**Automated free silica pretreatment workstation: product brief**

**Who and why**
- Occupational health laboratories measure free silica in workplace dust by the pyrophosphoric acid method, GBZ/T 192.4-2007.
- The preparation ties a technician to a fume hood with hot acid. We want a bench machine that runs it unattended.

**What it does**
- Takes twelve dust samples a batch in 150 ml borosilicate cups, each with its own vacuum filter.
- Doses about 15 ml of pyrophosphoric acid a sample, stirs at 245 to 250 °C for 15 minutes, cools, dilutes, filters and washes with hot water.
- Measures the temperature in every cup.
- Moves two samples at a time to their filters.
- Is ready to digest within 20 minutes of a cold start.

**Fits into**
- Bench space with doors shut, without plugs and hoses: 1,050 wide, 700 deep, 1,000 mm high.
- Mass up to 110 kg.
- 230 V single phase, 16 A, IEC C20 inlet.
- 110 mm round filter papers.
- The laboratory's 90 mm exhaust hose, about 3 m long.
- Reagent bottles and waste drum stand outside.

**Environment and safety**
- Hot phosphoric acid mist inside, and condensate running back from the duct.
- Fume must not leave by the doors or reach the electronics.
- The contents of one broken cup (150 ml), or a leaking hose, must stay inside and off the electronics.
- Opening a door stops motion and heating; extraction keeps running.
- Leakage protection, and a socket for an external stop button.
- Heating elements can be changed with the machine on its bench.

**Volume and cost**
- 60 a year.
- A mid-priced laboratory instrument: cost matters, but not at the expense of acid resistance.
- Processes and suppliers are open.

**Design reasoning**

**Heat in one place, cool in another**

The process sets two conditions that fight each other: twelve cups held at 245 to 250 °C, then cooled soon afterwards. My first idea is one block that heats and is then blown cold. A block for twelve cups weighs about 2.5 kg in graphite. From 250 to 60 °C it gives up 2.5 kg × 1.1 kJ/kgK × 190 K = 0.52 MJ. Fans at 30 W/m²K over its 0.08 m² of top and sides remove about 250 W, so cooling takes 35 minutes, and all twelve samples wait for it. So the cups move, and the block cools on its own.

A heater and a cooling table side by side would each need the width of a 296 mm rack. With the filters beside them the machine would be about 1.2 m wide, over the 1,050 limit. I put the table in front of the heater, 230 mm apart, and the filters to their left.

The block is sealed graphite, because hot phosphoric acid attacks aluminium. Its wells are blind and its top has a 3 mm rim, so a broken cup's 15 ml of acid stays on it. Two 800 W cartridges heat it. The block alone takes 2.5 × 1.1 × 225 K = 0.62 MJ, or 6.4 minutes, which leaves room for losses, glass and acid.

**Rods that also carry the rack**

Magnetic stirring would need magnets at least 24 mm under the cup floors, below hot graphite and lagging, and would still leave each cup without a thermometer. I stir from above with glass rods, each with a Pt100 in its tip, read through a slip ring.

Twelve 205 g gear motors would put 2.5 kg on the lift. Three do it, one a row, by 2 mm belts at 1:1. Each gives 0.22 N m, so 0.055 N m a spindle. Lip seals and sealed bearings take part of that, and I have to measure how much.

The same head carries the rack, with lost motion in place of a gripper. At lift 0 the rods stand 1.2 mm over the cup floors. At 100 they are 3 mm over the rims, while the ledges of the two lifting plates are still 6 mm under the rack. At 106 the ledges touch, and at 150 the cups pass 5.8 mm over the heater jacket and 3.1 mm over the cooling table's rim. Screw heads on the ledges hold the rack to within 0.75 mm, because the cups reach their wells before the rack's conical feet reach their holes.

The worst load is twelve full cups: 12 × (66 + 150) g = 2.6 kg, and about 0.9 kg of rack. I design for 4 kg. With an estimated 6.5 kg of head that is 103 N. A Tr12 × 2 screw needs 103 N × 5.5 mm × tan(3.3° + 8.5°) = 0.12 N m, from a motor that holds 1.2 N m, or 0.3 at the current I set. The screw locks itself, where a belt lift would need a brake. The load hangs up to 143 mm ahead of the screw, and two size 12 carriages take that moment: 7.4 N m each, where such long carriages usually carry about 30.

The shuttle moves some 14.4 kg. Reaching 50 mm/s in 0.1 s takes 7 N plus friction. Its 1.2 N m motor on a 15.9 mm pitch radius holds 75 N, and I count on 37. Motor, cross shaft and both belts hang under the deck, and two tabs reach up to the tower through slots 6.5 mm wide.

**Funnels that are wider than the cups**

A 110 mm paper folds into a cone 55 mm across, and the double-walled vacuum funnel round it measures 73.5 mm. The cups stand 70 mm apart, so tipping a whole rack into funnels below it can't work. Funnels get an 84 mm pitch, and a gantry carries the liquid: a suction tube for each of two neighbouring cups, and two outlets at 84 mm. Six trips empty a batch. Each outlet is a cranked tube that circles at 15 mm radius to wash round the paper. A rotary union on top keeps its hose from turning.

The farthest cups need 676 mm of X travel; I give 700. The moving gantry weighs about 4.2 kg with 0.5 kg of probe load. At 150 mm/s in 0.1 s that is 6 N against 26 N rated. Z lifts under 1 kg on a self-locking Tr8 × 2 screw rated for 100 N. If all 41 N stood in the middle of the front beam, it would sag 0.29 mm, the 8 mm Y beam under the same load 0.47 mm, and the probe tips have 1.2 mm over the cup floor.

**Acid, fume and current**

Concentrated acid is thick, about 0.5 Pa s. At 15 ml/min in a 4 mm bore it takes 0.2 bar a metre, so it gets its own 6 × 4 hose with no valve before the fourteen-way selector. I estimate 1.3 bar in all against the pump's 2 bar, still to be tested.

Most of what touches liquid is glass, fluoroplastic, PP or 316; the dosing nozzles are PPSU and the rotary unions PEEK. The drive in the head is shut in by a PTFE shield, the lifting plates, the cross plate and a cover. A bulkhead parts the wet chamber from the electronics bay, and no hose enters that bay openly: the outside unions sit at the end of a sealed well. The exhaust fan always draws inward, and a gutter under the cone catches duct condensate before it can fall on a filter.

Drag chains take cables and hoses to gantry and head. The lift motor and its sensor have retractile cables.

Heaters and supply draw 1,600 + 1,000 + 350 = 2,950 W, or 12.8 A before the supply's own losses. Both door contacts and the stop socket lie in series with the relays for drives, pumps and heaters.

**What sixty a year allows**

Sixty machines don't pay for moulds. Panels are laser-cut and bent, structural parts are sawn or milled 6061, and tanks are routed and welded PP. Only the exhaust cone and its drip cap get forming tools, which are simple. Rails, motors, pumps, valves, heaters and glassware are bought.

The 6.35 mm deck is built up loose on the bench with heater, tower, head, filters and bulkhead. Then it is lowered on the base, where two cross channels pass its weight to six feet. The gantry goes on from above, and the roof drops on keyholes and slides back. For service, the cartridges draw out to the left behind the funnels once the jacket and a plug of lagging are off. A rear cover opens on board, fuses and drivers.

**Against the brief**

The model that follows doesn't yet have the changes called for below. I won't release it before they are all in.

- Twelve samples, twelve filters, two at a time: met. Cups of 150 ml: missed; as drawn they hold 139 to the brim, and need at least 6 mm more height, with ledges and lift to match. Dosing, cooling, dilution and washing: to be tested against GBZ/T 192.4-2007.
- Temperature measured in every cup: met. 245 to 250 °C in all of them: to be tested.
- Ready in 20 minutes: to be tested; the block alone takes 6.4.
- Size: met, at 930 wide, 628 deep over handles and stop plug, and 901 high.
- Mass: I budgeted 85 kg, and the pieces add up to about 95. Under 110, to be weighed.
- Supply: met, about 13 A by a C20 inlet.
- Papers, exhaust hose, bottles and drum outside: met. The neck is 86 mm, and the hose is clamped on it.
- Fume drawn inward, and kept from the electronics: to be tested. I expect about 75 m³/h through 3 m of hose. Resistance to acid mist: not shown. The mist attacks the bare aluminium of probe bar, head, tower and gantry, whose coating has to be chosen and tested.
- Spills: met for a broken cup at the filters and pumps (1.6 l tray) and on the heater. A hose leaking 150 ml/min fills that tray in 11 minutes, so a leak sensor has to stop the pumps. To be tested at the cooling table: off a bare top, acid could run over the front edge, 6 mm ahead of the 0.9 l pan below. A welded rim 2.7 mm high turns it back to the cups' holes and so to the pan, but a gush may still clear it. Missed between table and heater, where the narrow tray holds only about 15 ml, and behind the tower and under its hanging chain, where a leaking hose would drip on the bare deck. The pan has to reach back under the gap; with 69 mm between deck and table, that takes 40 mm fans in place of the 60 mm ones, and slower cooling. The hoses behind the tower need outer sleeves that drain into the 1.6 l tray, and the chain, whose loop no sleeve can drain, needs a tray under it. In the head and on the gantry a leak could reach slip rings and motors: those hoses need drained sleeves too. Room for the sleeves, that tray and the fans' leads has to be worked out.
- Doors stop motion and heating, extraction runs on: met. The doors don't lock, though, and the jacket's top stays hot. So both doors bear a sign for hot surfaces and hot acid beside the handle, and the screen warns until the block's Pt100 reads under 50 °C and the rods have read the same in the cups.
- Leakage protection and stop socket: met, by a 30 mA breaker and a socket in the stop loop.
- Heating elements changed on the bench: to be tested. The jacket has to be tilted out from under the tower's low bar, and the water heater stands behind the funnels.
- Cost: not costed; I need quotes for sixty sets before release.

Four more weak spots stay open. The steppers run without encoders, which have to be added. Only the controller keeps gantry and stirring head apart, and needs a wired interlock behind it. The front X rail lies bare, in the room air that enters by the doors, and needs a guard. And at full current the lift would push with 1,000 N, which would overload its carriages in a jam and bow the low bar until the rods touch the cups. Only a setting prevents that: the driver gives 0.7 A, a quarter, for 250 N. A jam then puts 18 N m on each carriage, and with the head's weight the bar bows 0.6 mm, of the 0.7 that the rods have left when the nut lands on it. At a nut friction of 0.1, not 0.15, that becomes 340 N and 0.8 mm, and the rods touch. So the low bar has to be steel, which bows 0.3 mm, and a 0.3 N m motor has to replace the setting.

design.py (build123d, millimetres) builds the pieces and their assembly, and ends with product, the parts list, where each made piece names the folder of its shop programs. Its other words: bodies: what moves as one, the first standing still; joins: how the copies of a body hold; joints: a tree, each at 0 in the pose drawn; stops: copies that meet at the end of a range; couples: gears, screws, belts and cables; cables: drawn only; order: each copy with the way it comes from, and how far; show: about six seconds of the product at work; yearly: how many are made in a year; spec: the ratings, loads, sizes and flows of such a product; drives: what moves each axis; tools: tool points with their payload. Part 1 of 7:

FILE: design.py
"""Automatic free silica pretreatment workstation: twelve cups, twelve vacuum funnels, two transfer channels.

Cabinet pieces are built about the middle of the footprint. Pieces of the tower and the stirring head are built about the
middle of the cup grid, those of the transfer head about the middle between its probes; z is the height over the bench,
with lift and probes at their lowest.
"""

import math
from contextlib import contextmanager
from functools import cache
from typing import NamedTuple

from build123d import *


UP, DOWN, RIGHT, LEFT, AFT, FORE = (0, 0, 1), (0, 0, -1), (1, 0, 0), (-1, 0, 0), (0, 1, 0), (0, -1, 0)
SIDES = (-1, 1)

# ---- Cabinet
HALF_WIDTH = 465
HALF_DEPTH = 300
FOOT_D, FOOT_H, FOOT_PITCH, FOOT_SET_IN = 28, 26, 436, 23
DECK_Z, BAND_Z, ROOF_Z = 118, 512, 602  # top of the plinth, foot of the top band, roof
PLINTH_R, SHOULDER_R, EDGE_R, FASCIA_T = 8, 42, 4, 12
THIN, SHEET, STOUT, BEND_R = 0.91, 1.52, 1.9, 2  # 20, 16 and 14 gauge
FRONT, BACK = FASCIA_T - HALF_DEPTH, HALF_DEPTH - SHEET  # the carcass, between fascias and rear panel
DECK_T, DECK_HALF = 6.35, 463
DECK_UNDER, PAN_FLOOR, CEILING = DECK_Z - DECK_T, FOOT_H + SHEET, ROOF_Z - SHEET
MEMBER_HALF, MEMBER_FLANGE = 455, 42
SIDE_X, SIDE_FRONT, POST_W, RIM_W, SEAM_X = 462, -287, 48, 25, 449  # side panels and the line of their screws
HOOD_LIP, HOOD_SLIDE, KEY_HEAD, KEY_NECK = 36, 7, 6, 3.6  # the hood slides back on keyhole studs
HATCH_X, HATCH_Y, HATCH_LAP = (-250, 430), (-232, 242), 16  # the service opening in the floor
SERVICE_X, SERVICE_Z = (50, 415), (218, 480)  # the opening in the rear panel over board, fuses and drivers
BULKHEAD_Y, BULKHEAD_T, BULKHEAD_HALF = 230, 3.04, 459
ROOF_REST_HALF = 250  # the stretch of the bulkhead's top edge that carries the roof
MID_Z = (DECK_Z + BAND_Z) / 2

# ---- Doors, about their hinge axes
HINGE_X, HINGE_Y, HINGE_PITCH, HINGE_H, LEAF_W, DOOR_SWING = 461, -291, 240, 50, 45, 110
JAMB, HINGE_HOLE = 20, 36  # the door posts
JAMB_X, JAMB_Y = HINGE_X - HINGE_HOLE, SIDE_FRONT + SHEET + JAMB / 2
DOOR_W, DOOR_H, DOOR_R, PANE_T = 463, 391, 6, 5
PANE_BACK, PANE_HEEL = PANE_T - HALF_DEPTH - HINGE_Y, HINGE_X - HALF_WIDTH
STRIP_W, STRIP_T, STRIP_R, GRIP_L, GRIP_W, GRIP_DEEP = 39, 12, 1.5, 161, 19, 10
GRIP_LIP, GRIP_UNDERCUT = 3, 4.5  # the fingers hook behind the recess's lip
STRIP_X = PANE_HEEL + DOOR_W - STRIP_W / 2
CATCH_X = 24
SIGN_L, SIGN_H, SIGN_T, SIGN_AT = 120, 60, 0.5, (115, 455)  # the warning signs, beside the handles

# ---- Exhaust
CONE_D, RIM_TOP, CONE_TOP, NECK_D, NECK_TOP = 220, 621, 673, 86, 728
CONE_WALL, NECK_WALL, RING_BORE, RING_H, RING_PCD, GASKET_BORE, GASKET_T = 2.5, 3, 114, 15, 194, 176, 1.5
SQUEEZED = 1.2  # what is left of a 1.5 gasket or O-ring
CONE_DRAFT = 3  # the rim leans in to leave its forming tool
RING_D, RING_Z = CONE_D - 2 * CONE_WALL - 0.9, ROOF_Z + SQUEEZED
GUTTER_D, GUTTER_Z, GUTTER_DRAIN_X, GUTTER_HOSE, GUTTER_HOSE_Y = (119, 180), RING_Z + 8, -76, 6, 100  # for condensate
HAT_D, HAT_Z, HAT_T, HAT_SLOPE, HAT_LEG_D, HAT_LEG_R = 137, 633, 2, 12, 6, 63  # the drip cap over the fan
FAN_GUARD_T, FAN_STUD_L = 3, 35

# ---- Screen, about the middle of its window in the plane between bezel and back
SCREEN_X, SCREEN_Z = 280, 752
SCREEN_Y = -158
SCREEN_W, SCREEN_LOW, SCREEN_EAVE, SCREEN_PEAK, SCREEN_R, PEAK_R = 300, -123, 118, 151, 7, 90
WINDOW_W, WINDOW_H, STAND_W = 250, 187, 60
BEZEL_T, BACK_DEEP, SCREEN_WALL, LIP_T = 12, 36, 4, 3
PANEL_W, PANEL_H, VESA = 270, 204, 75  # touch computer, VESA 75
STAND_D, STAND_WALL, STAND_R, STAND_TOP, STAND_PLATE_T, CABLE_HOLE_Z = 30, 4, 6, 800, 3.04, -52
STAND_FOOT_W, STAND_FOOT_H, STAND_FOOT_Y = 110, 16, (-170, 164)
STAND_Y = SCREEN_Y + BACK_DEEP + STAND_D / 2

# ---- Digestion: cups, heater, cooling table, all
CUP_X, HEAT_Y, COOL_Y, CUP_PITCH = 246, 57, -173, 70
CUP_COLUMNS, CUP_ROWS = [(k - 1.5) * CUP_PITCH for k in range(4)], [(k - 1) * CUP_PITCH for k in range(3)]
CUP_GRID = [(x, y) for y in CUP_ROWS for x in CUP_COLUMNS]
CUP_Z, CUP_H, CUP_D, POCKET_D, POCKET_H, GLASS = 150, 100, 55, 32, 40, 1.8
BLOCK_L, BLOCK_W, BLOCK_Z, BLOCK_TOP, WELL_D, WELL_DEEP = 250, 180, 143, 185, 33, 35
SPILL_DEEP, SPILL_RIM, BLOCK_SEAT_Z, BLOCK_SEAT_D = 3, 3, 150, 11
BLOCK_PIN_Y, BLOCK_PIN_L, BLOCK_PIN_DEEP, BLOCK_PIN_SLOT = (-35, 70), 40, 10, (9, 5.1)
STOOL_UNDER, JACKET_GAP, TERMINAL_Y, TERMINAL_RISE, PROBE_WAY, LEAD_LOOP_Y = DECK_Z + 8, 3, 135, 15, 20, 150
GLANDS = {"Heater gland": dict(at=(85, 140), thread=16, pitch=1.5, flats=20, high=22, cable=8), "Probe gland": dict(at=(115, 125), thread=12, pitch=1.5, flats=14, high=19, cable=3)}
DISC_SPRING = {4: dict(outside=8, inside=4.2, t=0.4, free=0.6, fitted=0.45), 5: dict(outside=10, inside=5.2, t=0.5, free=0.75, fitted=0.6)}  # DIN 2093 A
CARTRIDGE_D, CARTRIDGE_L, CARTRIDGE_Z, LAGGING, LEAD_WAY, LEAD_GROOVE = 10, 240, 164, 10, 12, 8
JACKET_T, TABLE_UNDER, TABLE_HALF, TABLE_FOOT, TABLE_BACK = 1.21, 187, 135.5, 17, 109
TABLE_TOP, STOOL_TOP = TABLE_UNDER + JACKET_T, STOOL_UNDER + JACKET_T
RACK_Z, RACK_T, RACK_L, RACK_W, LEG_PIN, LEG_PIN_D = 234, 3.04, 296, 206, 14, 15
RACK_HOLE, RACK_NOTCH, RACK_PIN_X = 57.5, 7, 143.5  # the cups have play to find their wells
LEG_PLACES = [(i * CUP_PITCH, j * (CUP_PITCH + 9)) for i in SIDES for j in SIDES]  # outside the outer rows
COOLING_FAN_X, COOLING_FAN_Z, PAN_X, PAN_Y, PAN_H = (-80, 0, 80), 150, (-132.5, 132.5), (-94, 91), 20
GAP_TRAY_L, GAP_TRAY_W, GAP_TRAY_H, GAP_TRAY_Y, GAP_TRAY_WALL = 240, 13, 8, -52, 1.5

# ---- Filtering
FUNNEL_X, FUNNEL_PITCH = -112, 84
FUNNEL_RIM, FUNNEL_CONE_Z, STEM_D, STEM_GUIDE, BUNG_H = 235, 180, 10, 10.5, 12
FILTER_L, FILTER_W, FILTER_Z, FILTER_TOP, FILTER_RAIL, SOCKET_D, SOCKET_DEEP = 290, 206, 142, 177, 14, 16, 27
PORT_D, PORT_L, RING_SEAT_D, ELBOW_DROP, FITTING_L, ELBOW_TURN = 8, 7.5, 11.8, 9.5, 17, (-35, 35, 0)  # M8 x 1 with an O-ring
TROUGH_L, TROUGH_Y, TROUGH_TOP, TROUGH_R, TROUGH_WALL, TROUGH_BACK = 132, (-268, -154), 172, 30, 4, 14
LEDGE_TOP, SUMP_Y, SUMP_Z = 153, -224, 136  # the trough's two floors
WASH_D, WASH_WALL, WASH_Z, WASH_AT = 32, 2, (151, 250), (CUP_PITCH / 2, -2)  # the wash wells, about the probes' home
TRAY_X, TRAY_Y, TRAY_TOP, TRAY_FLOOR, TRAY_WALL = (-434, 52), (-233, 224), 130, 121, 4
BOILER_X, BOILER_D, BOILER_H = -346, 55, 220
BOILER_Y, BOILER_PROBE, BOILER_GLAND, RELIEF_Z, SEAL_GRIP = 130, (6, 10), (0, 38, 205), 190, 0.6

# ---- Guides and belts, all
RAIL = {12: dict(high=8, pitch=25, top=13, gap=3, wide=27, long=45, holes=20, deep=3.5),  # miniature rails with long carriages
        15: dict(high=10, pitch=40, top=16, gap=4, wide=32, long=58, holes=25, deep=4)}
RAIL_SINK, BUFFER_D, BUFFER_H, PLATE_T, SENSOR_L, SENSOR_PITCH = 4.5, 10, 12, 8, 22, 0.5  # the sensors are M5 x 0.5
PIN_SEAT, DATUM_L, DATUM_OUT = {3: 2.98, 5: 4.98}, 8, 2.5  # reamed for dowel pins, ISO 2338 m6
CHAIN_MID, CHAIN_END_L, GANTRY_CHAIN, HEAD_CHAIN = 9.5, 24, 25, 20  # drag chains, 10 high inside; their inner widths
CHAIN_R, HEAD_CHAIN_R = 25, 50
BELT = {2: dict(wide=6, land=0.254, back=0.376, groove=0.75, flange=16), 5: dict(wide=9, land=0.572, back=1.168, groove=2.16, flange=36)}  # GT2, HTD 5M
TEETH = 20
NEMA = {14: dict(side=35.2, holes=26, pilot=22, shaft=5, reach=24), 17: dict(side=42.3, holes=31, pilot=22, shaft=5, reach=24),
        23: dict(side=56.4, holes=47.14, pilot=38.1, shaft=8, reach=21)}
BEARING = {608: (8, 22, 7, 12.5), 688: (8, 16, 5, 10.6)}  # bore, outside, width, over the inner ring
SEAT = {size: outside - 0.01 for size, (inside, outside, *rest) in BEARING.items()}  # M7

# ---- Shuttle and lift, all
SHUTTLE_TRAVEL, LIFT_TRAVEL, LIFT_PARK, LIFT_LEAD = HEAT_Y - COOL_Y, 150, 100, 2
TOWER_HALF, CARRIAGE_Y = 170, 105
SHOE_Z, SHOE_T = DECK_Z + RAIL[15]["top"], 8.5
UPRIGHT_T, UPRIGHT_Y, UPRIGHT_TOP = 16, (126, 162), 446
SHAFT_Y, SHAFT_Z, SHAFT_ENDS, IDLER_Y = 212, 76, (-200, 180), -118
HANGER_X, HANGER_T, MOTOR_HANGER_X, IDLER_HANGER_X, IDLER_HANGER_T = 138, 12, -222, 152, 10
TAB_T, TAB_R, TAB_L = 2.66, 3, 36
SCREW_Y, LOW_BAR_Z, TOP_BAR_Z, LANTERN_TOP, BRACKET_Z = 143, (195.5, 207.5), (394, 412), 452, (218, 234)
NUT_PCD, LIFT_CARRIAGE_Z = 28, 262
CROSS_BACK = UPRIGHT_Y[0] - RAIL[12]["top"]
CROSS_FACE, CROSS_WEB = CROSS_BACK - PLATE_T, 2
CHEEK_X, LEDGE_Z, LEDGE_W, LEDGE_HALF = 152, 128, 13, 60  # the lifting plates
VALVE_AT, MODULE_AT = (-70, 348), (70, 346)
SELECTOR_WAYS, SELECTOR_R, SELECTOR_D, SELECTOR_DRIVE, SELECTOR_L = 14, 26, 64, 50, 74  # its ports lie 11.6 apart
HEAD_CHAIN_X, HEAD_CHAIN_Z = 446, (390, 295)  # where its links begin on bulkhead and chain bracket
CHEEK_OUT, CHEEK_TOP = CHEEK_X + TAB_T, 314
ENTRY_Y, ENTRY_Z, ENTRY_T, ENTRY_R, ENTRY_AT, ENTRY_ARM_Z = (24, 62), (264, 374), 3.04, 4, (43, 355), (286, 322)  # the chain bracket and its grommet
COVER_Z, COVER_SKIRT_Z = 385, 278

# ---- Stirrer rows and spindles, from the underside of their bar, all
ROW_Z, ROW_T, ROW_Y, POST_X = 262, 20, (-12, 24), 128
NOZZLE_Y, NOZZLE_TILT, BEVEL_Y = 19, 15, 13  # each jet meets its rod, and rinses it as it turns
SEAL_H, SEAT_Z, SPINDLE_D, NOSE_D, SPINDLE_LOW, ROD_D, ROD_TOP = 3, 5, 8, 10, -11, 5, 15
ROD_PLUG_D, ROD_PLUG_TOP, SOCKET_NOTCH, TANG = 2.5, ROD_TOP + 11, 2, 2  # a 2.5 mm three-pole jack, IEC 60603-11
PULLEY_H, BELT_LEVELS, SET_SCREW_Z = 23, (25.5, 38.5), 32
BRIDGE_Z, BRIDGE_T = 46, 6
SHORT_CENTRES, MOTOR_PLATE_T, MOTOR_SLOT = 38, 3.04, (21.5, 9)
MOTOR_Y = math.sqrt(SHORT_CENTRES**2 - (CUP_PITCH / 2) ** 2)
SHIELD_T, SHIELD_HALF, SHIELD_Y = 2, 150, (-90, 102)
COLLET_BORE, COLLET_CONE, COLLET_LOW, NUT_LOW, NUT_TOP = 4.92, -15.5, -19.5, -21, -3
NOZZLE_HEAD, NOZZLE_PORT, NOZZLE_STEM, HOSE_NUT_L, TIP_Z = 12, 9, 24, 18, 153
FERRULE_D, FERRULE_L = 4.8, 2

# ---- Transfer gantry, all
X_TRAVEL, Y_TRAVEL, Z_TRAVEL, Z_LEAD = 700, 250, 130, 2
X_HOME, Y_HOME = -360, COOL_Y - CUP_PITCH
BEAM_HALF, BEAM_TOP, FRONT_BEAM_Y, REAR_BEAM_Y, X_RAIL_Y = 457, 537, (-282, -262), (200, BULKHEAD_Y), (-272, 213)
Y_BEAM_X, Y_BEAM_Z = (-24, 46), BEAM_TOP + RAIL[12]["top"]
SADDLE_TOP = Y_BEAM_Z - RAIL[12]["top"]
BELT_Z = (Y_BEAM_Z + SADDLE_TOP) / 2
X_BELT_Y, X_MOTOR_X, X_IDLER_X, X_PLATE_Z = 178, -405, 390, 523
Y_BELT_X, Y_MOTOR_Y, Y_IDLER_Y = 24, 140, -246
COLUMN_HALF, COLUMN_Y, COLUMN_LOW = 20, (24, 34), 264
SADDLE_Y, LUG_W, LUG_H = sum(COLUMN_Y) / 2, 12, 24
X_CHAIN_Y, X_CHAIN_X, Y_CHAIN_Y, Y_CHAIN_Z = 136, (-45, 34), (-96, 22), 511  # where the links begin at the fixed and the moving end
CHANNEL_X, CHANNEL_Y, CHANNEL_Z = COLUMN_HALF + 2 * (CHAIN_MID + CHAIN_R), (-256, 154), 494
CHAIN_SHELF_X, CHAIN_SHELF_Z = (-415, -15), CHANNEL_Z - 2 * CHAIN_R
GUIDE_Z, GUIDE_T, GUIDE_X = 482, 3, (48, 56, 64)
PROBE_Z, PROBE_HALF, PROBE_FRONT, Z_SCREW_Y, SHELF_Z, Z_SCREW_L = 298, 50, -22, -10, 462, 175
PROBE_BACK, PROBE_LOW, WING_TOP, PROBE_TOP = COLUMN_Y[0] - RAIL[12]["top"], PROBE_Z - 15, PROBE_Z - 1, PROBE_Z + 15
TUBE_D, TUBE_TOP, BUBBLE_RISE, SPRAY_Y, SPRAY_STEM, PROBE_UNION_L = 5, WING_TOP + 12, 3, -10, 44, 20
SUCTION_X, BUBBLE_X = CUP_PITCH / 2 - 8, CUP_PITCH / 2 + 8  # to both sides of a cup's axis
SWEEP_Y, SWEEP_Z, SWEEP_POST_X, CRANK_R, CRANK_BEND, CRANK_KNEE, CRANK_TIP = 52, 320, 59, 15, 12, -24, 12
CRANK_TOP, SWIVEL_D, SWIVEL_Z, SWIVEL_NECK = 66, 18, (70, 90), 11  # the rotary unions
GUARD_HALF, GUARD_LEGS, GUARD_Y, GUARD_HOLE = 370, (22, 38), X_RAIL_Y[1] - 17, 14  # round the rear X rail
SKIRT_Y, SKIRT_Z, SKIRT_LAP = (-250, 154), 514, 14  # beside the Y rail
FUNNEL_Y = Y_HOME + SWEEP_Y + FUNNEL_PITCH
FUNNEL_GRID = [(FUNNEL_X + (i - 1.5) * FUNNEL_PITCH, FUNNEL_Y + (j - 1) * FUNNEL_PITCH) for j in range(3) for i in range(4)]

# ---- Pump panel and electrics: x and z on the bulkhead, all
PUMPS_AT = [(-290 + 72 * k, 330) for k in range(5)]  # acid, dilute acid, water, two for transfer
VALVES_AT = [(-290 + 52 * k, 240) for k in range(7)]
VALVE_ROW = ("Waste valve", "Panel valve", "Panel valve", "Spray tee", "Panel valve", "Panel valve", "Air pump")
WIRED_AT = [at for at, piece in zip(VALVES_AT, VALVE_ROW) if piece != "Spray tee"]
MANIFOLD_AT, MANIFOLD_WAYS = (-123, 146), [22 * k for k in range(-6, 7)]  # the outlet, and twelve inlets
HOSE_D, WASTE_HOSE, ACID_HOSE = 3.2, 4, 6
COILS_AT = [(x, 410) for x, z in PUMPS_AT[3:]]
TRAP_AT, HEATER_STRIP_AT = (-405, 390), (-170, 400)
GROMMETS_AT = dict(head=(410, 492), gantry=(10, 462), roof=(428, 572), left=(-290, 415), boiler=(BOILER_X, 400), x=(-346, 490))
GROMMET_HOLE, GROMMET_BORE, LEAD_HOLE, FAN_LEAD_Y = 26, 20, 8, 98
PLATE_X, PLATE_Z, PLATE_GAP = (40, 436), (132, 476), 5
PLATE_FACE = BULKHEAD_Y + BULKHEAD_T + PLATE_GAP + STOUT
SUPPLY_AT, DRIVERS_AT, RELAYS_AT, CONTACTOR_AT = (314, 412), [(366, 305), (366, 220)], [(160, 442), (160, 385)], (82, 412)
BOARD_AT, BOARD_L, BOARD_W, BOARD_T, BOARD_GAP = (172, 282), 230, 130, 1.6, 8 - STOUT
PLUGS = dict(screen=(-97, 52, 0), supply=(-76, 52, 0), head=(-44, 52, 0), exhaust=(-14, 52, 0), sweep=(16, 52, 0), z=(40, 52, 0), y=(64, 52, 0), x=(88, 52, 0),  # on the board: x, y, angle
             lift=(-106, 22, 90), shuttle=(-106, -10, 90), heaters=(106, 28, 90), pumps=(106, 4, 90), panel=(106, -20, 90), stop=(106, -42, 90),
             funnels=(72, -54, 0), plinth=(-70, -54, 0), homes=(28, -54, 0), probes=(-26, -54, 0), doors=(-88, -54, 0))
BREAKER_AT, FILTER_AT, TERMINALS_AT, EARTH_AT, EARTH_BAR_AT = (75, 172), (165, 165), (270, 158), (350, 155), (255, 198)
EARTH_WAYS = [7 * (k - 4.5) for k in range(10)]
INLET_AT, INLET_CUT, STOP_SOCKET_AT = (-10, 165), (32.6, 24.8), (-70, 165)
UNION_WELL_AT, UNION_WELL_D, UNION_WELL_WALL, UNION_PLATE, UNION_PLATE_T, UNION_R, UNION_REACH = (-378, 205), 110, 3, 124, 5, 32, 22
UNIONS = dict(waste=WASTE_HOSE, acid=ACID_HOSE, dilute=HOSE_D, vacuum=WASTE_HOSE, exhaust=WASTE_HOSE, water=HOSE_D)
UNIONS_AT = {name: (UNION_WELL_AT[0] + UNION_R * math.cos(k * math.pi / 3), UNION_WELL_AT[1] + UNION_R * math.sin(k * math.pi / 3)) for k, name in enumerate(UNIONS)}
VACUUM_AT, MOUNT_H = (-356, 10), 15
DECK_WAY, FAN_WAY = (-90, 241), (CUP_X - GAP_TRAY_L / 2 - 8, COOL_Y + TABLE_BACK + 11)
DOOR_LEAD_Y = FRONT + MEMBER_FLANGE + 6
CLIP_W, CLIP_H, BEAM_CLIPS, TOWER_CLIP_X, HOSE_LANE = 20, 19, [(10, 74), (10, -130)], 76, (224.5, 292)  # the lane behind the tower: y and z


# ======================================================== Features and screwed joints

PITCH = {3: 0.5, 4: 0.7, 5: 0.8, 6: 1, 8: 1.25}
CLEARANCE = {2.9: 3.4, 3: 3.4, 3.5: 4.5, 4: 4.5, 4.2: 4.8, 5: 5.5, 8: 9}
COUNTERBORE = {3: 6.2, 4: 7.6, 5: 9.5}
PRESS_NUT_HOLE, STANDOFF_HOLE, STUD_HOLE, LEAD_IN = 5.4, 4.2, 4, 0.4
CAP, BUTTON, TAPPING = "Cap screw", "Button screw", "Tapping screw"


class Screws(NamedTuple):
    """A set of like screws: the way their shanks point, and where their heads bear."""
    kind: str
    d: float
    length: float
    way: tuple
    seats: list

    def at(self, place):
        """The same screws, seen from the frame in which their own lies at place."""
        way = (Location((0, 0, 0), place.orientation) * Pos(*self.way)).position
        return self._replace(way=tuple(way), seats=[tuple((place * Pos(*p)).position) for p in self.seats])


def facing(point, way, along=None):
    """The place at point whose z runs along way."""
    return Plane(point, x_dir=along, z_dir=way).location


def axis(place, way=UP):
    return (place * Pos(*way)).position - place.position


def square(pitch, x=0, y=0):
    return [(x + i * pitch / 2, y + j * pitch / 2) for i in SIDES for j in SIDES]


def block(x, y, z, mode=Mode.ADD):
    """A box between two values on each axis."""
    with Locations((sum(x) / 2, sum(y) / 2, sum(z) / 2)):
        Box(abs(x[1] - x[0]), abs(y[1] - y[0]), abs(z[1] - z[0]), mode=mode)


def boss(points, way, d, length, mode=Mode.ADD):
    with Locations(*[facing(p, way) for p in points]):
        Cylinder(d / 2, length, align=(Align.CENTER, Align.CENTER, Align.MIN), mode=mode)


def drill(points, way, d, depth):
    boss(points, way, d, depth, Mode.SUBTRACT)


def bore(points, way, d, depth):
    """A seat with a lead-in."""
    drill(points, way, d, depth)
    with Locations(*[facing(p, way) for p in points]):
        Cone(d / 2 + LEAD_IN, d / 2, LEAD_IN, align=(Align.CENTER, Align.CENTER, Align.MIN), mode=Mode.SUBTRACT)


def clear(*sets):
    for s in sets:
        drill(s.seats, s.way, CLEARANCE[s.d], s.length)


def sink(*sets, depth=12):
    """Counterbored clearance holes."""
    clear(*sets)
    for s in sets:
        drill(s.seats, -Vector(s.way), COUNTERBORE[s.d], depth)


def tap(*sets):
    """Tapped holes, a good three pitches deeper than the screws; pilot holes for screws that cut their own thread."""
    for s in sets:
        if s.kind == TAPPING:
            drill(s.seats, s.way, round(0.77 * s.d, 1), s.length + 1)
        else:
            drill(s.seats, s.way, s.d, s.length + round(3.3 * PITCH[s.d], 1))


def nut_holes(*sets):
    """Holes for M4 self-clinching nuts."""
    for s in sets:
        drill(s.seats, s.way, PRESS_NUT_HOLE, s.length)


def stud_hole(place, t):
    """For a pressed stud that stands on the sheet along the z of place."""
    drill([place.position], axis(place, DOWN), STUD_HOLE, t)


def datum_holes(g):
    drill(g.datums(), -Vector(g.up), PIN_SEAT[3], 10)


def pad(plane, corners, depth, radius=0, mode=Mode.ADD):
    """An outline with rounded corners, extruded."""
    with BuildSketch(plane) as outline:
        Polygon(*corners, align=None)
        if radius:
            fillet(outline.vertices(), radius)
    extrude(outline.sketch, depth, dir=plane.z_dir, mode=mode)


def oblong(x, y):
    return [(x[0], y[0]), (x[1], y[0]), (x[1], y[1]), (x[0], y[1])]


def slots(plane, points, length, width, depth, angle=0):
    with BuildSketch(plane) as outline:
        with Locations(*points):
            SlotOverall(length, width, rotation=angle)
    extrude(outline.sketch, depth, dir=plane.z_dir, mode=Mode.SUBTRACT)


def spun(corners, mode=Mode.ADD):
    """A section (radius, z) revolved about z."""
    with BuildSketch(Plane.XZ) as section:
        Polygon(*corners, align=None)
    revolve(section.sketch, Axis.Z, mode=mode)


def turned(outline):
    """The same from (diameter, z)."""
    spun([(d / 2, z) for d, z in outline])


def flange(start, end, out, up, reach, t, r=BEND_R):
    """An edge flange. start to end is the flat's edge, on the face that ends up inside the bend; the sheet runs on along
    out, turns toward up, and stands reach beyond that face."""
    with BuildSketch(Plane(start, x_dir=out, z_dir=Vector(out).cross(Vector(up)))) as section:
        with BuildLine():
            CenterArc((0, r), r, -90, 90)
            CenterArc((0, r), r + t, -90, 90)
            Polyline((r, r), (r, reach), (r + t, reach), (r + t, r))
            Line((0, 0), (0, -t))
        make_face()
    run = Vector(end) - Vector(start)
    extrude(section.sketch, run.length, dir=run.normalized())


def level(z):
    return Plane.XY.offset(z)


def wall(y):
    """The plane at y with x and z as its axes; it extrudes toward the front."""
    return Plane.XZ.offset(-y)


class Guide(NamedTuple):
    """A miniature rail as long as travel and carriage; at lies under the carriage at the start of the travel."""
    size: int
    travel: float
    at: tuple
    along: tuple
    up: tuple
    screw_l: int

    @property
    def length(self):
        return self.travel + RAIL[self.size]["long"]

    def place(self, run):
        return facing(Vector(self.at) + Vector(self.along) * run, self.up, self.along)

    def screws(self):
        holes = rail_holes(self.size, self.length)
        every = 2 if len(holes) < 10 else 3
        used = [s for k, s in enumerate(holes) if min(k, len(holes) - 1 - k) % every == 0]
        return Screws(CAP, 3, self.screw_l, DOWN, [(s, 0, RAIL[self.size]["high"] - RAIL_SINK) for s in used]).at(self.place(self.travel / 2))

    def buffers(self):
        """The studs of the rubber stops at both ends."""
        return Screws(CAP, 3, 5, DOWN, [(i * (self.length + BUFFER_D) / 2, 0, 0) for i in SIDES]).at(self.place(self.travel / 2))

    def datums(self):
        """Two pins that a master rail is pushed against."""
        return [(self.place(self.travel / 2) * Pos(i * (self.length / 2 - 20), self.size / 2 + 1.5, 0)).position for i in SIDES]

    def carriage_screws(self, grip, length):
        return Screws(CAP, 3, length, DOWN, [(x, y, RAIL[self.size]["top"] + grip) for x, y in square(RAIL[self.size]["holes"])]).at(self.place(0))


def rail_holes(size, length):
    pitch = RAIL[size]["pitch"]
    count = int((length - 12) // pitch) + 1
    return [(k - (count - 1) / 2) * pitch for k in range(count)]


def pitch_radius(pitch):
    return TEETH * pitch / (2 * math.pi)


def motor_screws(frame, grip):
    """Through a plate into the flange of a small stepper, about that flange."""
    return Screws(CAP, 3, grip + 4, DOWN, [(x, y, grip) for x, y in square(NEMA[frame]["holes"])])


# ---- Where the units stand
TOWER, TABLE = Pos(CUP_X, HEAT_Y, 0), Pos(CUP_X, COOL_Y, 0)
HEAD = TOWER * Pos(0, 0, LIFT_PARK)
GANTRY, COLUMN = Pos(X_HOME, 0, 0), Pos(X_HOME, Y_HOME, 0)
PROBES = COLUMN * Pos(0, 0, Z_TRAVEL)
SCREEN = Pos(SCREEN_X, SCREEN_Y, SCREEN_Z)
MEMBERS = [Pos(0, FRONT, 0), Pos(0, BACK, 0) * Rot(0, 0, 180)]
SIDE_PANELS = [Pos(0, 0, MID_Z), Pos(0, 0, MID_Z) * Rot(0, 180, 0)]  # right, left
DOORS = dict(left=Pos(-HINGE_X, HINGE_Y, MID_Z), right=Pos(HINGE_X, HINGE_Y, MID_Z) * Rot(0, 180, 0))
HANDS = [Rot(0, 0, 180), Location()]  # left and right copies of a piece that is the same front and rear
SWEEP = Pos(0, SWEEP_Y, SWEEP_Z)
X_MOTOR = facing((X_MOTOR_X, X_BELT_Y, X_PLATE_Z), UP, RIGHT)
Y_MOTOR = facing((Y_BELT_X, Y_MOTOR_Y, Y_BEAM_Z + PLATE_T), DOWN, RIGHT)
Z_MOTOR = facing((0, Z_SCREW_Y, SHELF_Z + PLATE_T), DOWN, AFT)
BRIDGE_MOTOR = facing((0, 0, BRIDGE_Z + BRIDGE_T), DOWN, RIGHT)
ROW_MOTOR = facing((0, MOTOR_Y, BRIDGE_Z + BRIDGE_T + MOTOR_PLATE_T), DOWN, RIGHT)
NOZZLE_SEAT = Pos(0, NOZZLE_Y, ROW_T - (NOZZLE_Y - BEVEL_Y) * math.tan(math.radians(NOZZLE_TILT))) * Rot(-NOZZLE_TILT, 0, 0)
BOILER, VACUUM_PUMP = Pos(BOILER_X, BOILER_Y, TRAY_TOP), Pos(*VACUUM_AT, TRAY_TOP + MOUNT_H)
RELIEF = facing((BOILER_D / 2 + 4, 0, RELIEF_Z), RIGHT, AFT)
HOT_STRIP = TOWER * Pos(0, TERMINAL_Y, DECK_Z + TERMINAL_RISE)
SELECTOR = HEAD * facing((VALVE_AT[0], CROSS_FACE, VALVE_AT[1]), FORE, RIGHT)
GUTTER_ELBOW = Pos(GUTTER_DRAIN_X, 0, RING_Z) * Rot(0, 0, 45)
RAIL_GUARDS = [Pos(0, GUARD_Y, BAND_Z - THIN), facing((0, BULKHEAD_Y, Y_BEAM_Z + PLATE_T + 4), FORE, RIGHT)]  # under the rear beam, and over the Y beam's end
HEATER_STRIP = facing((HEATER_STRIP_AT[0], BULKHEAD_Y + BULKHEAD_T, HEATER_STRIP_AT[1]), AFT, RIGHT)
COOLING_FANS = [facing((x, TABLE_BACK, COOLING_FAN_Z), FORE, RIGHT) for x in COOLING_FAN_X]
ELBOWS = [Pos(x, y, FILTER_Z) * Rot(0, 0, ELBOW_TURN[k // 4]) for k, (x, y) in enumerate(FUNNEL_GRID)]
TROUGH_PORTS = {name: facing((X_HOME + x, TROUGH_Y[1], z), AFT, RIGHT) for name, x, z in (("drain", 0, SUMP_Z + 4.5), ("relief", -25, 160), ("gutter", 0, 162), ("purge", 25, 160))}
WASH_WELLS = [(X_HOME + i * WASH_AT[0], Y_HOME + WASH_AT[1]) for i in SIDES]
# The fixed and the moving end of each chain: z stands on what it is screwed to, x points away from the links
X_CHAIN_ENDS = [facing((x, X_CHAIN_Y, z), UP, RIGHT) for x, z in zip(X_CHAIN_X, (CHAIN_SHELF_Z, CHANNEL_Z))]
Y_CHAIN_ENDS = [facing((x, y, Y_CHAIN_Z), way, AFT) for x, y, way in zip((CHANNEL_X, COLUMN_HALF), Y_CHAIN_Y, (LEFT, RIGHT))]
HEAD_CHAIN_ENDS = [facing((x, y, z), FORE, UP) for x, y, z in zip((HEAD_CHAIN_X, HEAD_CHAIN_X - CUP_X), (BULKHEAD_Y, ENTRY_Y[1] + ENTRY_R), HEAD_CHAIN_Z)]
X_CLAMP = facing((0, X_BELT_Y + pitch_radius(2), Y_BEAM_Z), DOWN, LEFT)
Y_CLAMP = facing((Y_BELT_X + pitch_radius(2), SADDLE_Y, SADDLE_TOP), UP, FORE)
EARTH_STUDS = dict(base=facing((-300, 200, PAN_FLOOR), UP, RIGHT), hood=facing((200, 270, CEILING), DOWN, RIGHT), rear=facing((-45, BACK, 137), FORE, RIGHT),  # x along the lug
                   bulkhead=facing((-125, BULKHEAD_Y + BULKHEAD_T, 175), AFT, UP), service=facing((SERVICE_X[1] - 15, HALF_DEPTH, SERVICE_Z[0] + 45), FORE, LEFT),
                   **{side: facing((i * (SIDE_X - SHEET), 265, MID_Z), (-i, 0, 0), DOWN) for i, side in zip(SIDES, ("left", "right"))})
DECK_EARTH = facing((-30, 275, DECK_Z), UP, RIGHT)
BELT_TOP = SHAFT_Z + pitch_radius(5) + BELT[5]["back"]

SHUTTLE_GUIDES = [Guide(15, SHUTTLE_TRAVEL, (CUP_X + i * TOWER_HALF, HEAT_Y + CARRIAGE_Y, DECK_Z), FORE, UP, 12) for i in SIDES]
LIFT_GUIDE = Guide(12, LIFT_TRAVEL, (0, UPRIGHT_Y[0], LIFT_CARRIAGE_Z), UP, FORE, 10)
X_GUIDES = [Guide(12, X_TRAVEL, (X_HOME, y, BEAM_TOP), RIGHT, UP, 10) for y in X_RAIL_Y]
Y_GUIDE = Guide(12, Y_TRAVEL, (0, Y_HOME + SADDLE_Y, Y_BEAM_Z), AFT, DOWN, 10)
Z_GUIDE = Guide(12, Z_TRAVEL, (0, COLUMN_Y[0], PROBE_Z), UP, FORE, 10)


def on_bulkhead(at):
    return facing((at[0], BULKHEAD_Y, at[1]), FORE, RIGHT)


def on_plate(at):
    return facing((at[0], PLATE_FACE, at[1]), AFT, LEFT)


def on_rear(at):
    return facing((at[0], HALF_DEPTH, at[1]), AFT, LEFT)


def ears(d, length, pitch, grip, kind=BUTTON):
    """Two screws through the ears of a bought unit."""
    return Screws(kind, d, length, DOWN, [(i * pitch / 2, 0, grip) for i in SIDES])


def chain_screws(width, length):
    return Screws(BUTTON, 3, length, DOWN, [(7, j * (width / 2 - 4), 2.5) for j in SIDES])


# ---- Screwed joints of the cabinet, all
FEET = [(k * FOOT_PITCH, FOOT_SET_IN) for k in (-1, 0, 1)]
HATCH_SCREWS = Screws(BUTTON, 4, 6, UP, [(HATCH_X[0] - HATCH_LAP / 2 + k * (HATCH_X[1] - HATCH_X[0] + HATCH_LAP) / 3, y + j * HATCH_LAP / 2, FOOT_H - SHEET)
                                        for k in range(4) for j, y in zip(SIDES, HATCH_Y)])
JAMB_FOOT_SCREWS = Screws(CAP, 4, 14, UP, [(i * JAMB_X, JAMB_Y, DECK_UNDER) for i in SIDES])
JAMB_HEAD_SCREWS = Screws(CAP, 4, 20, DOWN, [(i * JAMB_X, JAMB_Y, BAND_Z + 12) for i in SIDES])
DECK_SCREWS = Screws(BUTTON, 4, 12, DOWN, [(i * x, 14, DECK_Z) for i in SIDES for x in (118, 254)])
PLINTH_SCREWS = Screws(TAPPING, 3.5, 9.5, FORE, [(i * x, STOUT, 70) for i in SIDES for x in (140, 400)])
MEMBER_REAR_SCREWS = Screws(BUTTON, 4, 8, AFT, [(i * x, -SHEET, 70) for i in SIDES for x in (110, 360)])
BEAM_SEAM_Y, HOOD_SEAM_Y = (X_RAIL_Y[0], sum(REAR_BEAM_Y) / 2), (-190, 60, 275)
SILL_SEAM_Y = (-235, -10, BEAM_SEAM_Y[1])
SILL_SCREWS = Screws(BUTTON, 4, 10, UP, [(i * SEAM_X, y, DECK_UNDER) for i in SIDES for y in SILL_SEAM_Y])
BEAM_SCREWS = Screws(CAP, 4, 20, DOWN, [(i * SEAM_X, y, BAND_Z + 15) for i in SIDES for y in BEAM_SEAM_Y])
HOOD_STUDS = [(i * SEAM_X, y, BAND_Z) for i in SIDES for y in HOOD_SEAM_Y]
SIDE_REAR_SCREWS = Screws(BUTTON, 4, 8, FORE, [(i * SEAM_X, HALF_DEPTH, MID_Z + k * 160) for i in SIDES for k in (-1, 0, 1)])
HOOD_REAR_SCREWS = Screws(BUTTON, 4, 8, FORE, [(k * 300, HALF_DEPTH, ROOF_Z - 22) for k in (-1, 0, 1)])
SERVICE_SCREWS = Screws(BUTTON, 4, 6, FORE, [(sum(SERVICE_X) / 2 + k * 170, HALF_DEPTH + SHEET, z + j * HATCH_LAP / 2) for k in (-1, 0, 1) for j, z in zip(SIDES, SERVICE_Z)])
BAND_SCREWS = Screws(TAPPING, 3.5, 9.5, FORE, [(i * x, FRONT + SHEET, ROOF_Z - 22) for i in SIDES for x in (130, 395)])
BULKHEAD_SCREWS = Screws(BUTTON, 4, 8, DOWN, [(i * x, BULKHEAD_Y + 19, DECK_Z + BULKHEAD_T) for i in SIDES for x in (182, 400)])
BULKHEAD_TOP_SCREWS = Screws(BUTTON, 4, 12, FORE, [(i * x, BULKHEAD_Y + BULKHEAD_T, BAND_Z + 11) for i in SIDES for x in (110, 320)])
HINGE_SCREWS = Screws(CAP, 4, 20, FORE, [(HINGE_HOLE, JAMB_Y + 4.5 - HINGE_Y, i * 15) for i in SIDES])
HINGES = [Pos(0, 0, i * HINGE_PITCH / 2) for i in SIDES]
STRIP_SCREWS = Screws(BUTTON, 4, 12, FORE, [(STRIP_X, PANE_BACK, i * z) for i in SIDES for z in (100, 165)])
CATCHES = [Pos(i * CATCH_X, HINGE_Y + PANE_BACK, DECK_Z) for i in SIDES]
DOOR_SIGNS = [facing((i * SIGN_AT[0], -HALF_DEPTH, SIGN_AT[1]), FORE, RIGHT) for i in SIDES]
CATCH_SCREWS = Screws(CAP, 3, 8, DOWN, [(i * 12, 13, 3) for i in SIDES])
CONE_SCREWS = Screws(TAPPING, 4.2, 13, UP, [(RING_PCD / 2 * math.cos(k * math.pi / 3), RING_PCD / 2 * math.sin(k * math.pi / 3), CEILING) for k in range(6)])
FAN = {60: dict(holes=50, high=15, hole=3.2), 120: dict(holes=105, high=25, hole=4.4)}
FAN_STUDS, EXHAUST_FAN_Z = square(FAN[120]["holes"]), CEILING - FAN[120]["high"]
COOLING_FAN_SCREWS = Screws(TAPPING, 4.2, 13, UP, [(i * FAN[60]["holes"] / 2, i * FAN[60]["holes"] / 2, -JACKET_T) for i in SIDES])
STAND_STUDS = [(i * 38, y) for i in SIDES for y in (STAND_FOOT_Y[0] + 12, -32, 32, STAND_FOOT_Y[1] - 12)]
STAND_SCREWS = Screws(BUTTON, 4, 8, AFT, [(i * 17, BACK_DEEP - SCREEN_WALL, z) for i in SIDES for z in (-95, 20)])
VESA_SCREWS = Screws(BUTTON, 4, 10, FORE, [(x, BACK_DEEP, z) for x, z in square(VESA)])
BEZEL_SCREWS = Screws(CAP, 3, 40, FORE, [(i * x, BACK_DEEP, z) for i in SIDES for x, z in ((125, SCREEN_LOW + 10), (105, 114))])
MOUNT_SCREWS = Screws(BUTTON, 4, 10, DOWN, [(i * 50, j * 42, 5) for i in SIDES for j in SIDES])

# ---- Screwed joints on the deck, all
TABLE_SCREWS = Screws(BUTTON, 4, 6, DOWN, [(i * (TABLE_HALF + 11), j * 65, DECK_Z + JACKET_T) for i in SIDES for j in SIDES])
BLOCK_SCREWS = Screws(CAP, 5, 40, DOWN, [(i * CUP_PITCH, j * 56, BLOCK_SEAT_Z + 1 + DISC_SPRING[5]["fitted"]) for i in SIDES for j in SIDES])  # 270 N each, which the graphite bears in compression
CARTRIDGES = [(-BLOCK_L / 2, j * CUP_PITCH / 2, CARTRIDGE_Z) for j in SIDES]  # both are drawn to the left, behind the funnels
BLOCK_PROBES = Screws(CAP, 4, 6, FORE, [(k * CUP_PITCH, BLOCK_W / 2, CARTRIDGE_Z) for k in (-1, 0, 1)])  # studs of earth post, cut-out and Pt100
DECK_LEADS = [(i * CATCH_X, DOOR_LEAD_Y) for i in SIDES] + [FAN_WAY]  # door contacts, fans
LEG_SCREWS = Screws(BUTTON, 4, 10, DOWN, [(x, y, RACK_Z + RACK_T) for x, y in LEG_PLACES])
FILTER_RAIL_X = [FUNNEL_X + i * FUNNEL_PITCH for i in SIDES]
FILTER_SCREWS = Screws(CAP, 5, 65, DOWN, [(x, FUNNEL_Y + j * FUNNEL_PITCH, FILTER_TOP) for x in FILTER_RAIL_X for j in SIDES])
TROUGH_SCREWS = Screws(CAP, 4, 60, DOWN, [(X_HOME + i * (TROUGH_L / 2 - 12), TROUGH_Y[1] - TROUGH_BACK / 2, TROUGH_TOP) for i in SIDES])
BOILER_SCREWS = Screws(CAP, 4, 20, DOWN, [(x, y, 3) for x, y in square(52)]).at(BOILER)
HANGER_SCREWS = Screws(BUTTON, 4, 16, DOWN, [(0, j * 10, DECK_Z) for j in SIDES])
SHAFT_HANGERS = [Pos(CUP_X, SHAFT_Y, 0) * hand * Pos(HANGER_X + HANGER_T / 2, 0, 0) for hand in HANDS]
IDLER_HANGERS = [Pos(CUP_X, IDLER_Y, 0) * hand * Pos(IDLER_HANGER_X + IDLER_HANGER_T / 2, 0, 0) for hand in HANDS]
MOTOR_HANGER = Pos(CUP_X + MOTOR_HANGER_X, SHAFT_Y, 0)
SHUTTLE_MOTOR = facing((-HANGER_T / 2, 0, SHAFT_Z), RIGHT, UP)
BIG_MOTOR_FLANGE = 5
SHUTTLE_MOTOR_SCREWS = Screws(CAP, 4, 12, UP, [(x, y, -BIG_MOTOR_FLANGE) for x, y in square(NEMA[23]["holes"])]).at(SHUTTLE_MOTOR)
SHUTTLE_SENSOR = (CUP_X + TOWER_HALF - 12, HEAT_Y + 145, SHOE_Z - 2)

# ---- Screwed joints of tower and stirring head, all
SHOE_HALF = RAIL[15]["wide"] / 2
SHOE_SCREWS = Screws(CAP, 3, 12, DOWN, [(x, y, SHOE_Z + SHOE_T) for x, y in square(RAIL[15]["holes"], 0, CARRIAGE_Y)])
UPRIGHT_HOLES_Y = (UPRIGHT_Y[0] + 9, UPRIGHT_Y[1] - 9)
UPRIGHT_SCREWS = Screws(CAP, 4, 12, UP, [(0, y, SHOE_Z + 4.5) for y in UPRIGHT_HOLES_Y])
TAB_SCREWS = Screws(CAP, 3, 8, LEFT, [(SHOE_HALF + TAB_T, j * 6, SHOE_Z + SHOE_T / 2) for j in SIDES])
BELT_PLATE_T, TOOTH_W, TOOTH_DEEP = 7, 3.2, 2.2
TOOTH_SLOTS, BELT_GROOVE = [5 * (k - 2.5) for k in range(6)], BELT[5]["wide"] + 0.8
BELT_PLATE_SCREWS = Screws(CAP, 3, 12, UP, [(i * 8.5, 0, BELT_TOP - BELT_PLATE_T) for i in SIDES])
BAR_SCREWS = [Screws(CAP, 5, 25, (-i, 0, 0), [(i * (TOWER_HALF + UPRIGHT_T / 2), y, sum(z) / 2) for y in UPRIGHT_HOLES_Y for z in (LOW_BAR_Z, TOP_BAR_Z)]) for i in SIDES]
LIFT_MOTOR_SCREWS = Screws(CAP, 4, 55, DOWN, [(x, y, LANTERN_TOP + BIG_MOTOR_FLANGE) for x, y in square(NEMA[23]["holes"], 0, SCREW_Y)])
NUT_SCREWS = Screws(CAP, 4, 14, UP, [(x, y, BRACKET_Z[0] - 6) for x, y in square(NUT_PCD / math.sqrt(2), 0, SCREW_Y)])
BRACKET_SCREWS = Screws(CAP, 4, 12, AFT, [(x, CROSS_FACE + 4.2, sum(BRACKET_Z) / 2) for x in (-24, 0, 24)])
CROSS_SCREWS = [LIFT_GUIDE.carriage_screws(5, 8).at(Pos(i * TOWER_HALF, 0, 0)) for i in SIDES]
RACK_PINS = {i: Screws(CAP, 3, 6, DOWN, [(i * RACK_PIN_X, 0, LEDGE_Z)]) for i in SIDES}  # their heads enter the rack's notches
CHEEK_SCREWS = Screws(CAP, 4, 14, FORE, [(i * (CHEEK_X - 15), CROSS_BACK, z) for i in SIDES for z in (ROW_Z + 8, ROW_Z + 42)])
ROW_SCREWS = [Screws(BUTTON, 4, 10, (-i, 0, 0), [(i * (CHEEK_X + TAB_T), y, ROW_T / 2) for y in (ROW_Y[0] + 8, ROW_Y[1] - 10)]) for i in SIDES]
BRIDGE_SCREWS = ears(4, 40, 2 * POST_X, BRIDGE_Z + BRIDGE_T, CAP)
GEAR_MOTOR_SCREWS = ears(3, 8, 26, MOTOR_PLATE_T, CAP).at(ROW_MOTOR)
MOTOR_PLATE_SCREWS = Screws(CAP, 3, 8, DOWN, [(i * MOTOR_SLOT[0], MOTOR_SLOT[1], BRIDGE_Z + BRIDGE_T + MOTOR_PLATE_T) for i in SIDES])
SHIELD_SCREWS = Screws(BUTTON, 4, 8, UP, [(k * 137, 5, -SHIELD_T) for k in (-1, 0, 1)])
COVER_SCREWS = Screws(BUTTON, 4, 8, AFT, [(i * CUP_PITCH, ROW_Y[0] - THIN, ROW_T / 2) for i in SIDES])
ENTRY_SCREWS = Screws(BUTTON, 4, 12, RIGHT, [(CHEEK_X, sum(ENTRY_Y) / 2 + j * 5, ENTRY_Z[0] + 22 + j * 7) for j in SIDES])
HEAD_UNIT_SCREWS = Screws(CAP, 4, 12, FORE, [(x + i * 14, CROSS_BACK, z) for x, z in (VALVE_AT, MODULE_AT) for i in SIDES])
LIFT_SENSOR = (122, CROSS_BACK + 2, sum(TOP_BAR_Z) / 2)  # it sees the edge of the cross plate pass

# ---- Screwed joints of the gantry, all
X_PLATE_SCREWS = {x: Screws(CAP, 4, 30, FORE, [(x + i * 9, BULKHEAD_Y - 8, X_PLATE_Z + PLATE_T / 2) for i in SIDES]) for x in (X_MOTOR_X, X_IDLER_X)}
Y_BEAM_SCREWS = [g.carriage_screws(5, 8).at(GANTRY.inverse()) for g in X_GUIDES]
SADDLE_SCREWS = Y_GUIDE.carriage_screws(5, 8).at(Pos(0, -Y_HOME, 0))
COLUMN_SCREWS = Screws(CAP, 4, 20, AFT, [(0, COLUMN_Y[0], SADDLE_TOP - PLATE_T - k * LUG_H / 4) for k in (1, 3)])
CHANNEL_SCREWS = Screws(BUTTON, 4, 8, DOWN, [(Y_BEAM_X[1] - 6, y, Y_BEAM_Z + PLATE_T + SHEET) for y in (-210, -55, 100)])
CHAIN_SHELF_SCREWS = Screws(BUTTON, 4, 8, AFT, [(sum(CHAIN_SHELF_X) / 2 + k * 160, BULKHEAD_Y - SHEET, CHAIN_SHELF_Z + 14) for k in (-1, 0, 1)])
GUIDE_SCREWS = Screws(BUTTON, 4, 10, FORE, [(i * 12, COLUMN_Y[1] + GUIDE_T, GUIDE_Z) for i in SIDES])
CLAMP_H = 11.5
CLAMP_SCREWS = Screws(TAPPING, 2.9, 16, UP, [(i * 7, 5.5, -PLATE_T) for i in SIDES])
SHELF_SCREWS = Screws(CAP, 4, 20, FORE, [(i * 8, COLUMN_Y[1], SHELF_Z + PLATE_T / 2) for i in SIDES])
PROBE_SCREWS = Z_GUIDE.carriage_screws(27, 30)
Z_NUT_SCREWS = Screws(CAP, 3, 8, DOWN, [(0, Z_SCREW_Y + j * 8, PROBE_TOP + 3.5) for j in SIDES])
SWEEP_SCREWS = Screws(CAP, 4, 14, AFT, [(i * 14, COLUMN_Y[0] + 4.2, SWEEP_Z + ROW_T / 2) for i in SIDES])

SWEEP_BRIDGE_SCREWS = ears(4, 80, 2 * SWEEP_POST_X, SWIVEL_Z[1] + JACKET_T, CAP)
GUARD_SCREWS = [Screws(BUTTON, 4, 8, way, [(k * (GUARD_HALF - 70), GUARD_HOLE, z) for k in (-1, 0, 1)]) for way, z in ((UP, 0), (DOWN, THIN))]
SKIRT_SCREWS = Screws(BUTTON, 4, 8, DOWN, [(Y_BEAM_X[0] + SKIRT_LAP / 2, y, Y_BEAM_Z + PLATE_T + THIN) for y in (-175, -25, 125)])
PROBE_TUBES = [(i * x, rise) for i in SIDES for x, rise in ((SUCTION_X, 0), (BUBBLE_X, BUBBLE_RISE))]
X_SENSOR, Y_SENSOR, Z_SENSOR = (X_HOME - 19, X_BELT_Y - 16, Y_BEAM_Z - 4), (-18, Y_HOME + SADDLE_Y, SADDLE_TOP + 2), (11, COLUMN_Y[0] - 1, PROBE_Z + Z_TRAVEL + 12)

# ---- Screwed joints of pump panel and electrics, all
PUMP_SCREWS, VALVE_SCREWS, TRAP_SCREWS, COIL_SCREW = ears(4, 8, 56, 3), ears(3, 6, 36, 3), ears(4, 8, 40, 3), Screws(BUTTON, 4, 8, DOWN, [(0, 0, 3)])
MANIFOLD_SCREWS, UNION_PLATE_SCREWS = ears(4, 8, 298, 3), Screws(BUTTON, 4, 10, DOWN, [(x, y, UNION_PLATE_T) for x, y in square(UNION_PLATE - 20)])
WET_UNITS = [(PUMP_SCREWS, PUMPS_AT), (VALVE_SCREWS, VALVES_AT), (TRAP_SCREWS, [TRAP_AT]), (COIL_SCREW, COILS_AT), (MANIFOLD_SCREWS, [MANIFOLD_AT])]
PLATE_SCREWS = Screws(BUTTON, 4, 12, FORE, [(x, PLATE_FACE, z) for x in (PLATE_X[0] + 8, PLATE_X[1] - 8) for z in (PLATE_Z[0] + 8, PLATE_Z[1] - 8)])
SUPPLY_SCREWS = Screws(BUTTON, 4, 5, UP, [(i * 75, j * 25, -STOUT) for i in SIDES for j in SIDES])
DRIVER_SCREWS, RELAY_SCREWS, CONTACTOR_SCREWS = ears(4, 8, 110, 3), ears(4, 8, 47.6, 3), ears(4, 8, 60, 3)
BREAKER_SCREWS, FILTER_UNIT_SCREWS, TERMINAL_SCREWS = ears(4, 6, 50, 1), ears(4, 6, 76, 1), ears(4, 8, 84, 3)
HOT_STRIP_SCREWS = TERMINAL_SCREWS._replace(length=TERMINAL_RISE + 10)
BOARD_HOLES = [(k * (BOARD_L / 2 - 5), j * (BOARD_W / 2 - 5)) for k in (-1, 0, 1) for j in SIDES]
BOARD_SCREWS = Screws(CAP, 3, 6, DOWN, [(x, y, BOARD_GAP + BOARD_T) for x, y in BOARD_HOLES])
EARTH_SCREW = Screws(BUTTON, 4, 6, DOWN, [(0, 0, 1)])
DRY_UNITS = [(DRIVER_SCREWS, DRIVERS_AT), (RELAY_SCREWS, RELAYS_AT), (CONTACTOR_SCREWS, [CONTACTOR_AT]), (BREAKER_SCREWS, [BREAKER_AT]),
             (FILTER_UNIT_SCREWS, [FILTER_AT]), (TERMINAL_SCREWS, [TERMINALS_AT]), (TERMINAL_SCREWS, [EARTH_BAR_AT]), (EARTH_SCREW, [EARTH_AT])]
INLET_SCREWS = ears(3, 8, 42, 3)  # IEC 60320 C20


# ======================================================== Cabinet

def make_base_pan():
    """The plinth's floor and sides; the shuttle's belts are reached through its opening."""
    r = PLINTH_R - SHEET
    with BuildPart() as pan:
        block((PLINTH_R - HALF_WIDTH, HALF_WIDTH - PLINTH_R), (FRONT, BACK), (FOOT_H, PAN_FLOOR))
        for i in SIDES:
            x = i * (HALF_WIDTH - PLINTH_R)
            flange((x, FRONT, PAN_FLOOR), (x, BACK, PAN_FLOOR), (i, 0, 0), UP, DECK_Z - PAN_FLOOR, SHEET, r)
        drill([(place * Pos(x, y, FOOT_H)).position for place in MEMBERS for x, y in FEET], UP, CLEARANCE[8], SHEET)
        clear(MOUNT_SCREWS)
        pad(level(FOOT_H), oblong(HATCH_X, HATCH_Y), SHEET, 10, Mode.SUBTRACT)
        nut_holes(HATCH_SCREWS)
        stud_hole(EARTH_STUDS["base"], SHEET)
    return pan.part


def make_floor_cover():
    under = level(FOOT_H - SHEET)
    with BuildPart() as cover:
        pad(under, oblong(*[(low - HATCH_LAP, high + HATCH_LAP) for low, high in (HATCH_X, HATCH_Y)]), SHEET, 6)
        clear(HATCH_SCREWS)
    return cover.part


def make_cross_member():
    """A channel across the plinth: the feet stand under it, the deck lies on it.."""
    low, high = PAN_FLOOR + STOUT + BEND_R, DECK_UNDER - STOUT - BEND_R
    with BuildPart() as member:
        block((-MEMBER_HALF, MEMBER_HALF), (0, STOUT), (low, high))
        for z, out in ((low, DOWN), (high, UP)):
            flange((-MEMBER_HALF, STOUT, z), (MEMBER_HALF, STOUT, z), out, AFT, MEMBER_FLANGE - STOUT, STOUT)
        drill([(x, y, PAN_FLOOR) for x, y in FEET], UP, CLEARANCE[8], STOUT)
        nut_holes(DECK_SCREWS, MEMBER_REAR_SCREWS)
        clear(PLINTH_SCREWS)
        drill(JAMB_FOOT_SCREWS.at(MEMBERS[0].inverse()).seats, DOWN, 8.5, STOUT)  # room for their heads
    return member.part


def fascia(low, high, low_r, high_r, screws):
    """A front panel with a rounded edge, screwed on from inside."""
    with BuildPart() as panel:
        with BuildSketch(wall(FRONT)) as outline:
            Polygon(*oblong((-HALF_WIDTH, HALF_WIDTH), (low, high)), align=None)
            fillet(outline.vertices().group_by(Axis.Y)[0], low_r)
            fillet(outline.vertices().group_by(Axis.Y)[-1], high_r)
        extrude(amount=FASCIA_T)
        fillet(panel.faces().sort_by(Axis.Y)[0].edges(), EDGE_R)
        tap(screws)
    return panel.part


def make_plinth_fascia():
    return fascia(FOOT_H, DECK_Z, PLINTH_R, EDGE_R + 0.5, PLINTH_SCREWS.at(MEMBERS[0]))


def make_top_fascia():
    return fascia(BAND_Z, ROOF_Z, EDGE_R + 0.5, SHOULDER_R, BAND_SCREWS)


def make_deck():
    """The plate that carries heater, cooling table, funnels and shuttle.."""
    def through(points, d):
        drill([(x, y, DECK_UNDER) for x, y in points], UP, d, DECK_T)

    with BuildPart() as deck:
        pad(level(DECK_UNDER), oblong((-DECK_HALF, DECK_HALF), (FRONT, BACK)), DECK_T, 3)
        clear(*[DECK_SCREWS.at(place) for place in MEMBERS], JAMB_FOOT_SCREWS, SILL_SCREWS)
        through([(CUP_X, HEAT_Y + y) for y in BLOCK_PIN_Y], PIN_SEAT[5])
        datum_holes(SHUTTLE_GUIDES[1])
        clear(*[HANGER_SCREWS.at(place) for place in (*SHAFT_HANGERS, *IDLER_HANGERS, MOTOR_HANGER)])
        tap(BULKHEAD_SCREWS, FILTER_SCREWS, TROUGH_SCREWS, BOILER_SCREWS, TABLE_SCREWS.at(TOWER), TABLE_SCREWS.at(TABLE), BLOCK_SCREWS.at(TOWER), HOT_STRIP_SCREWS.at(HOT_STRIP))
        tap(*[CATCH_SCREWS.at(place) for place in CATCHES], *[g.screws() for g in SHUTTLE_GUIDES], *[g.buffers() for g in SHUTTLE_GUIDES], EARTH_SCREW.at(DECK_EARTH))
        through([SHUTTLE_SENSOR[:2]], 5)
        for gland in GLANDS.values():
            through([(CUP_X + gland["at"][0], HEAT_Y + gland["at"][1])], gland["thread"])
        through([DECK_WAY], GROMMET_HOLE)
        through(DECK_LEADS, LEAD_HOLE)
        tab_x, tab_y = TOWER_HALF + SHOE_HALF + TAB_T / 2, HEAT_Y + CARRIAGE_Y - SHUTTLE_TRAVEL / 2
        slots(level(DECK_UNDER), [(CUP_X + i * tab_x, tab_y) for i in SIDES], SHUTTLE_TRAVEL + TAB_L + 12, 6.5, DECK_T, 90)
    return deck.part
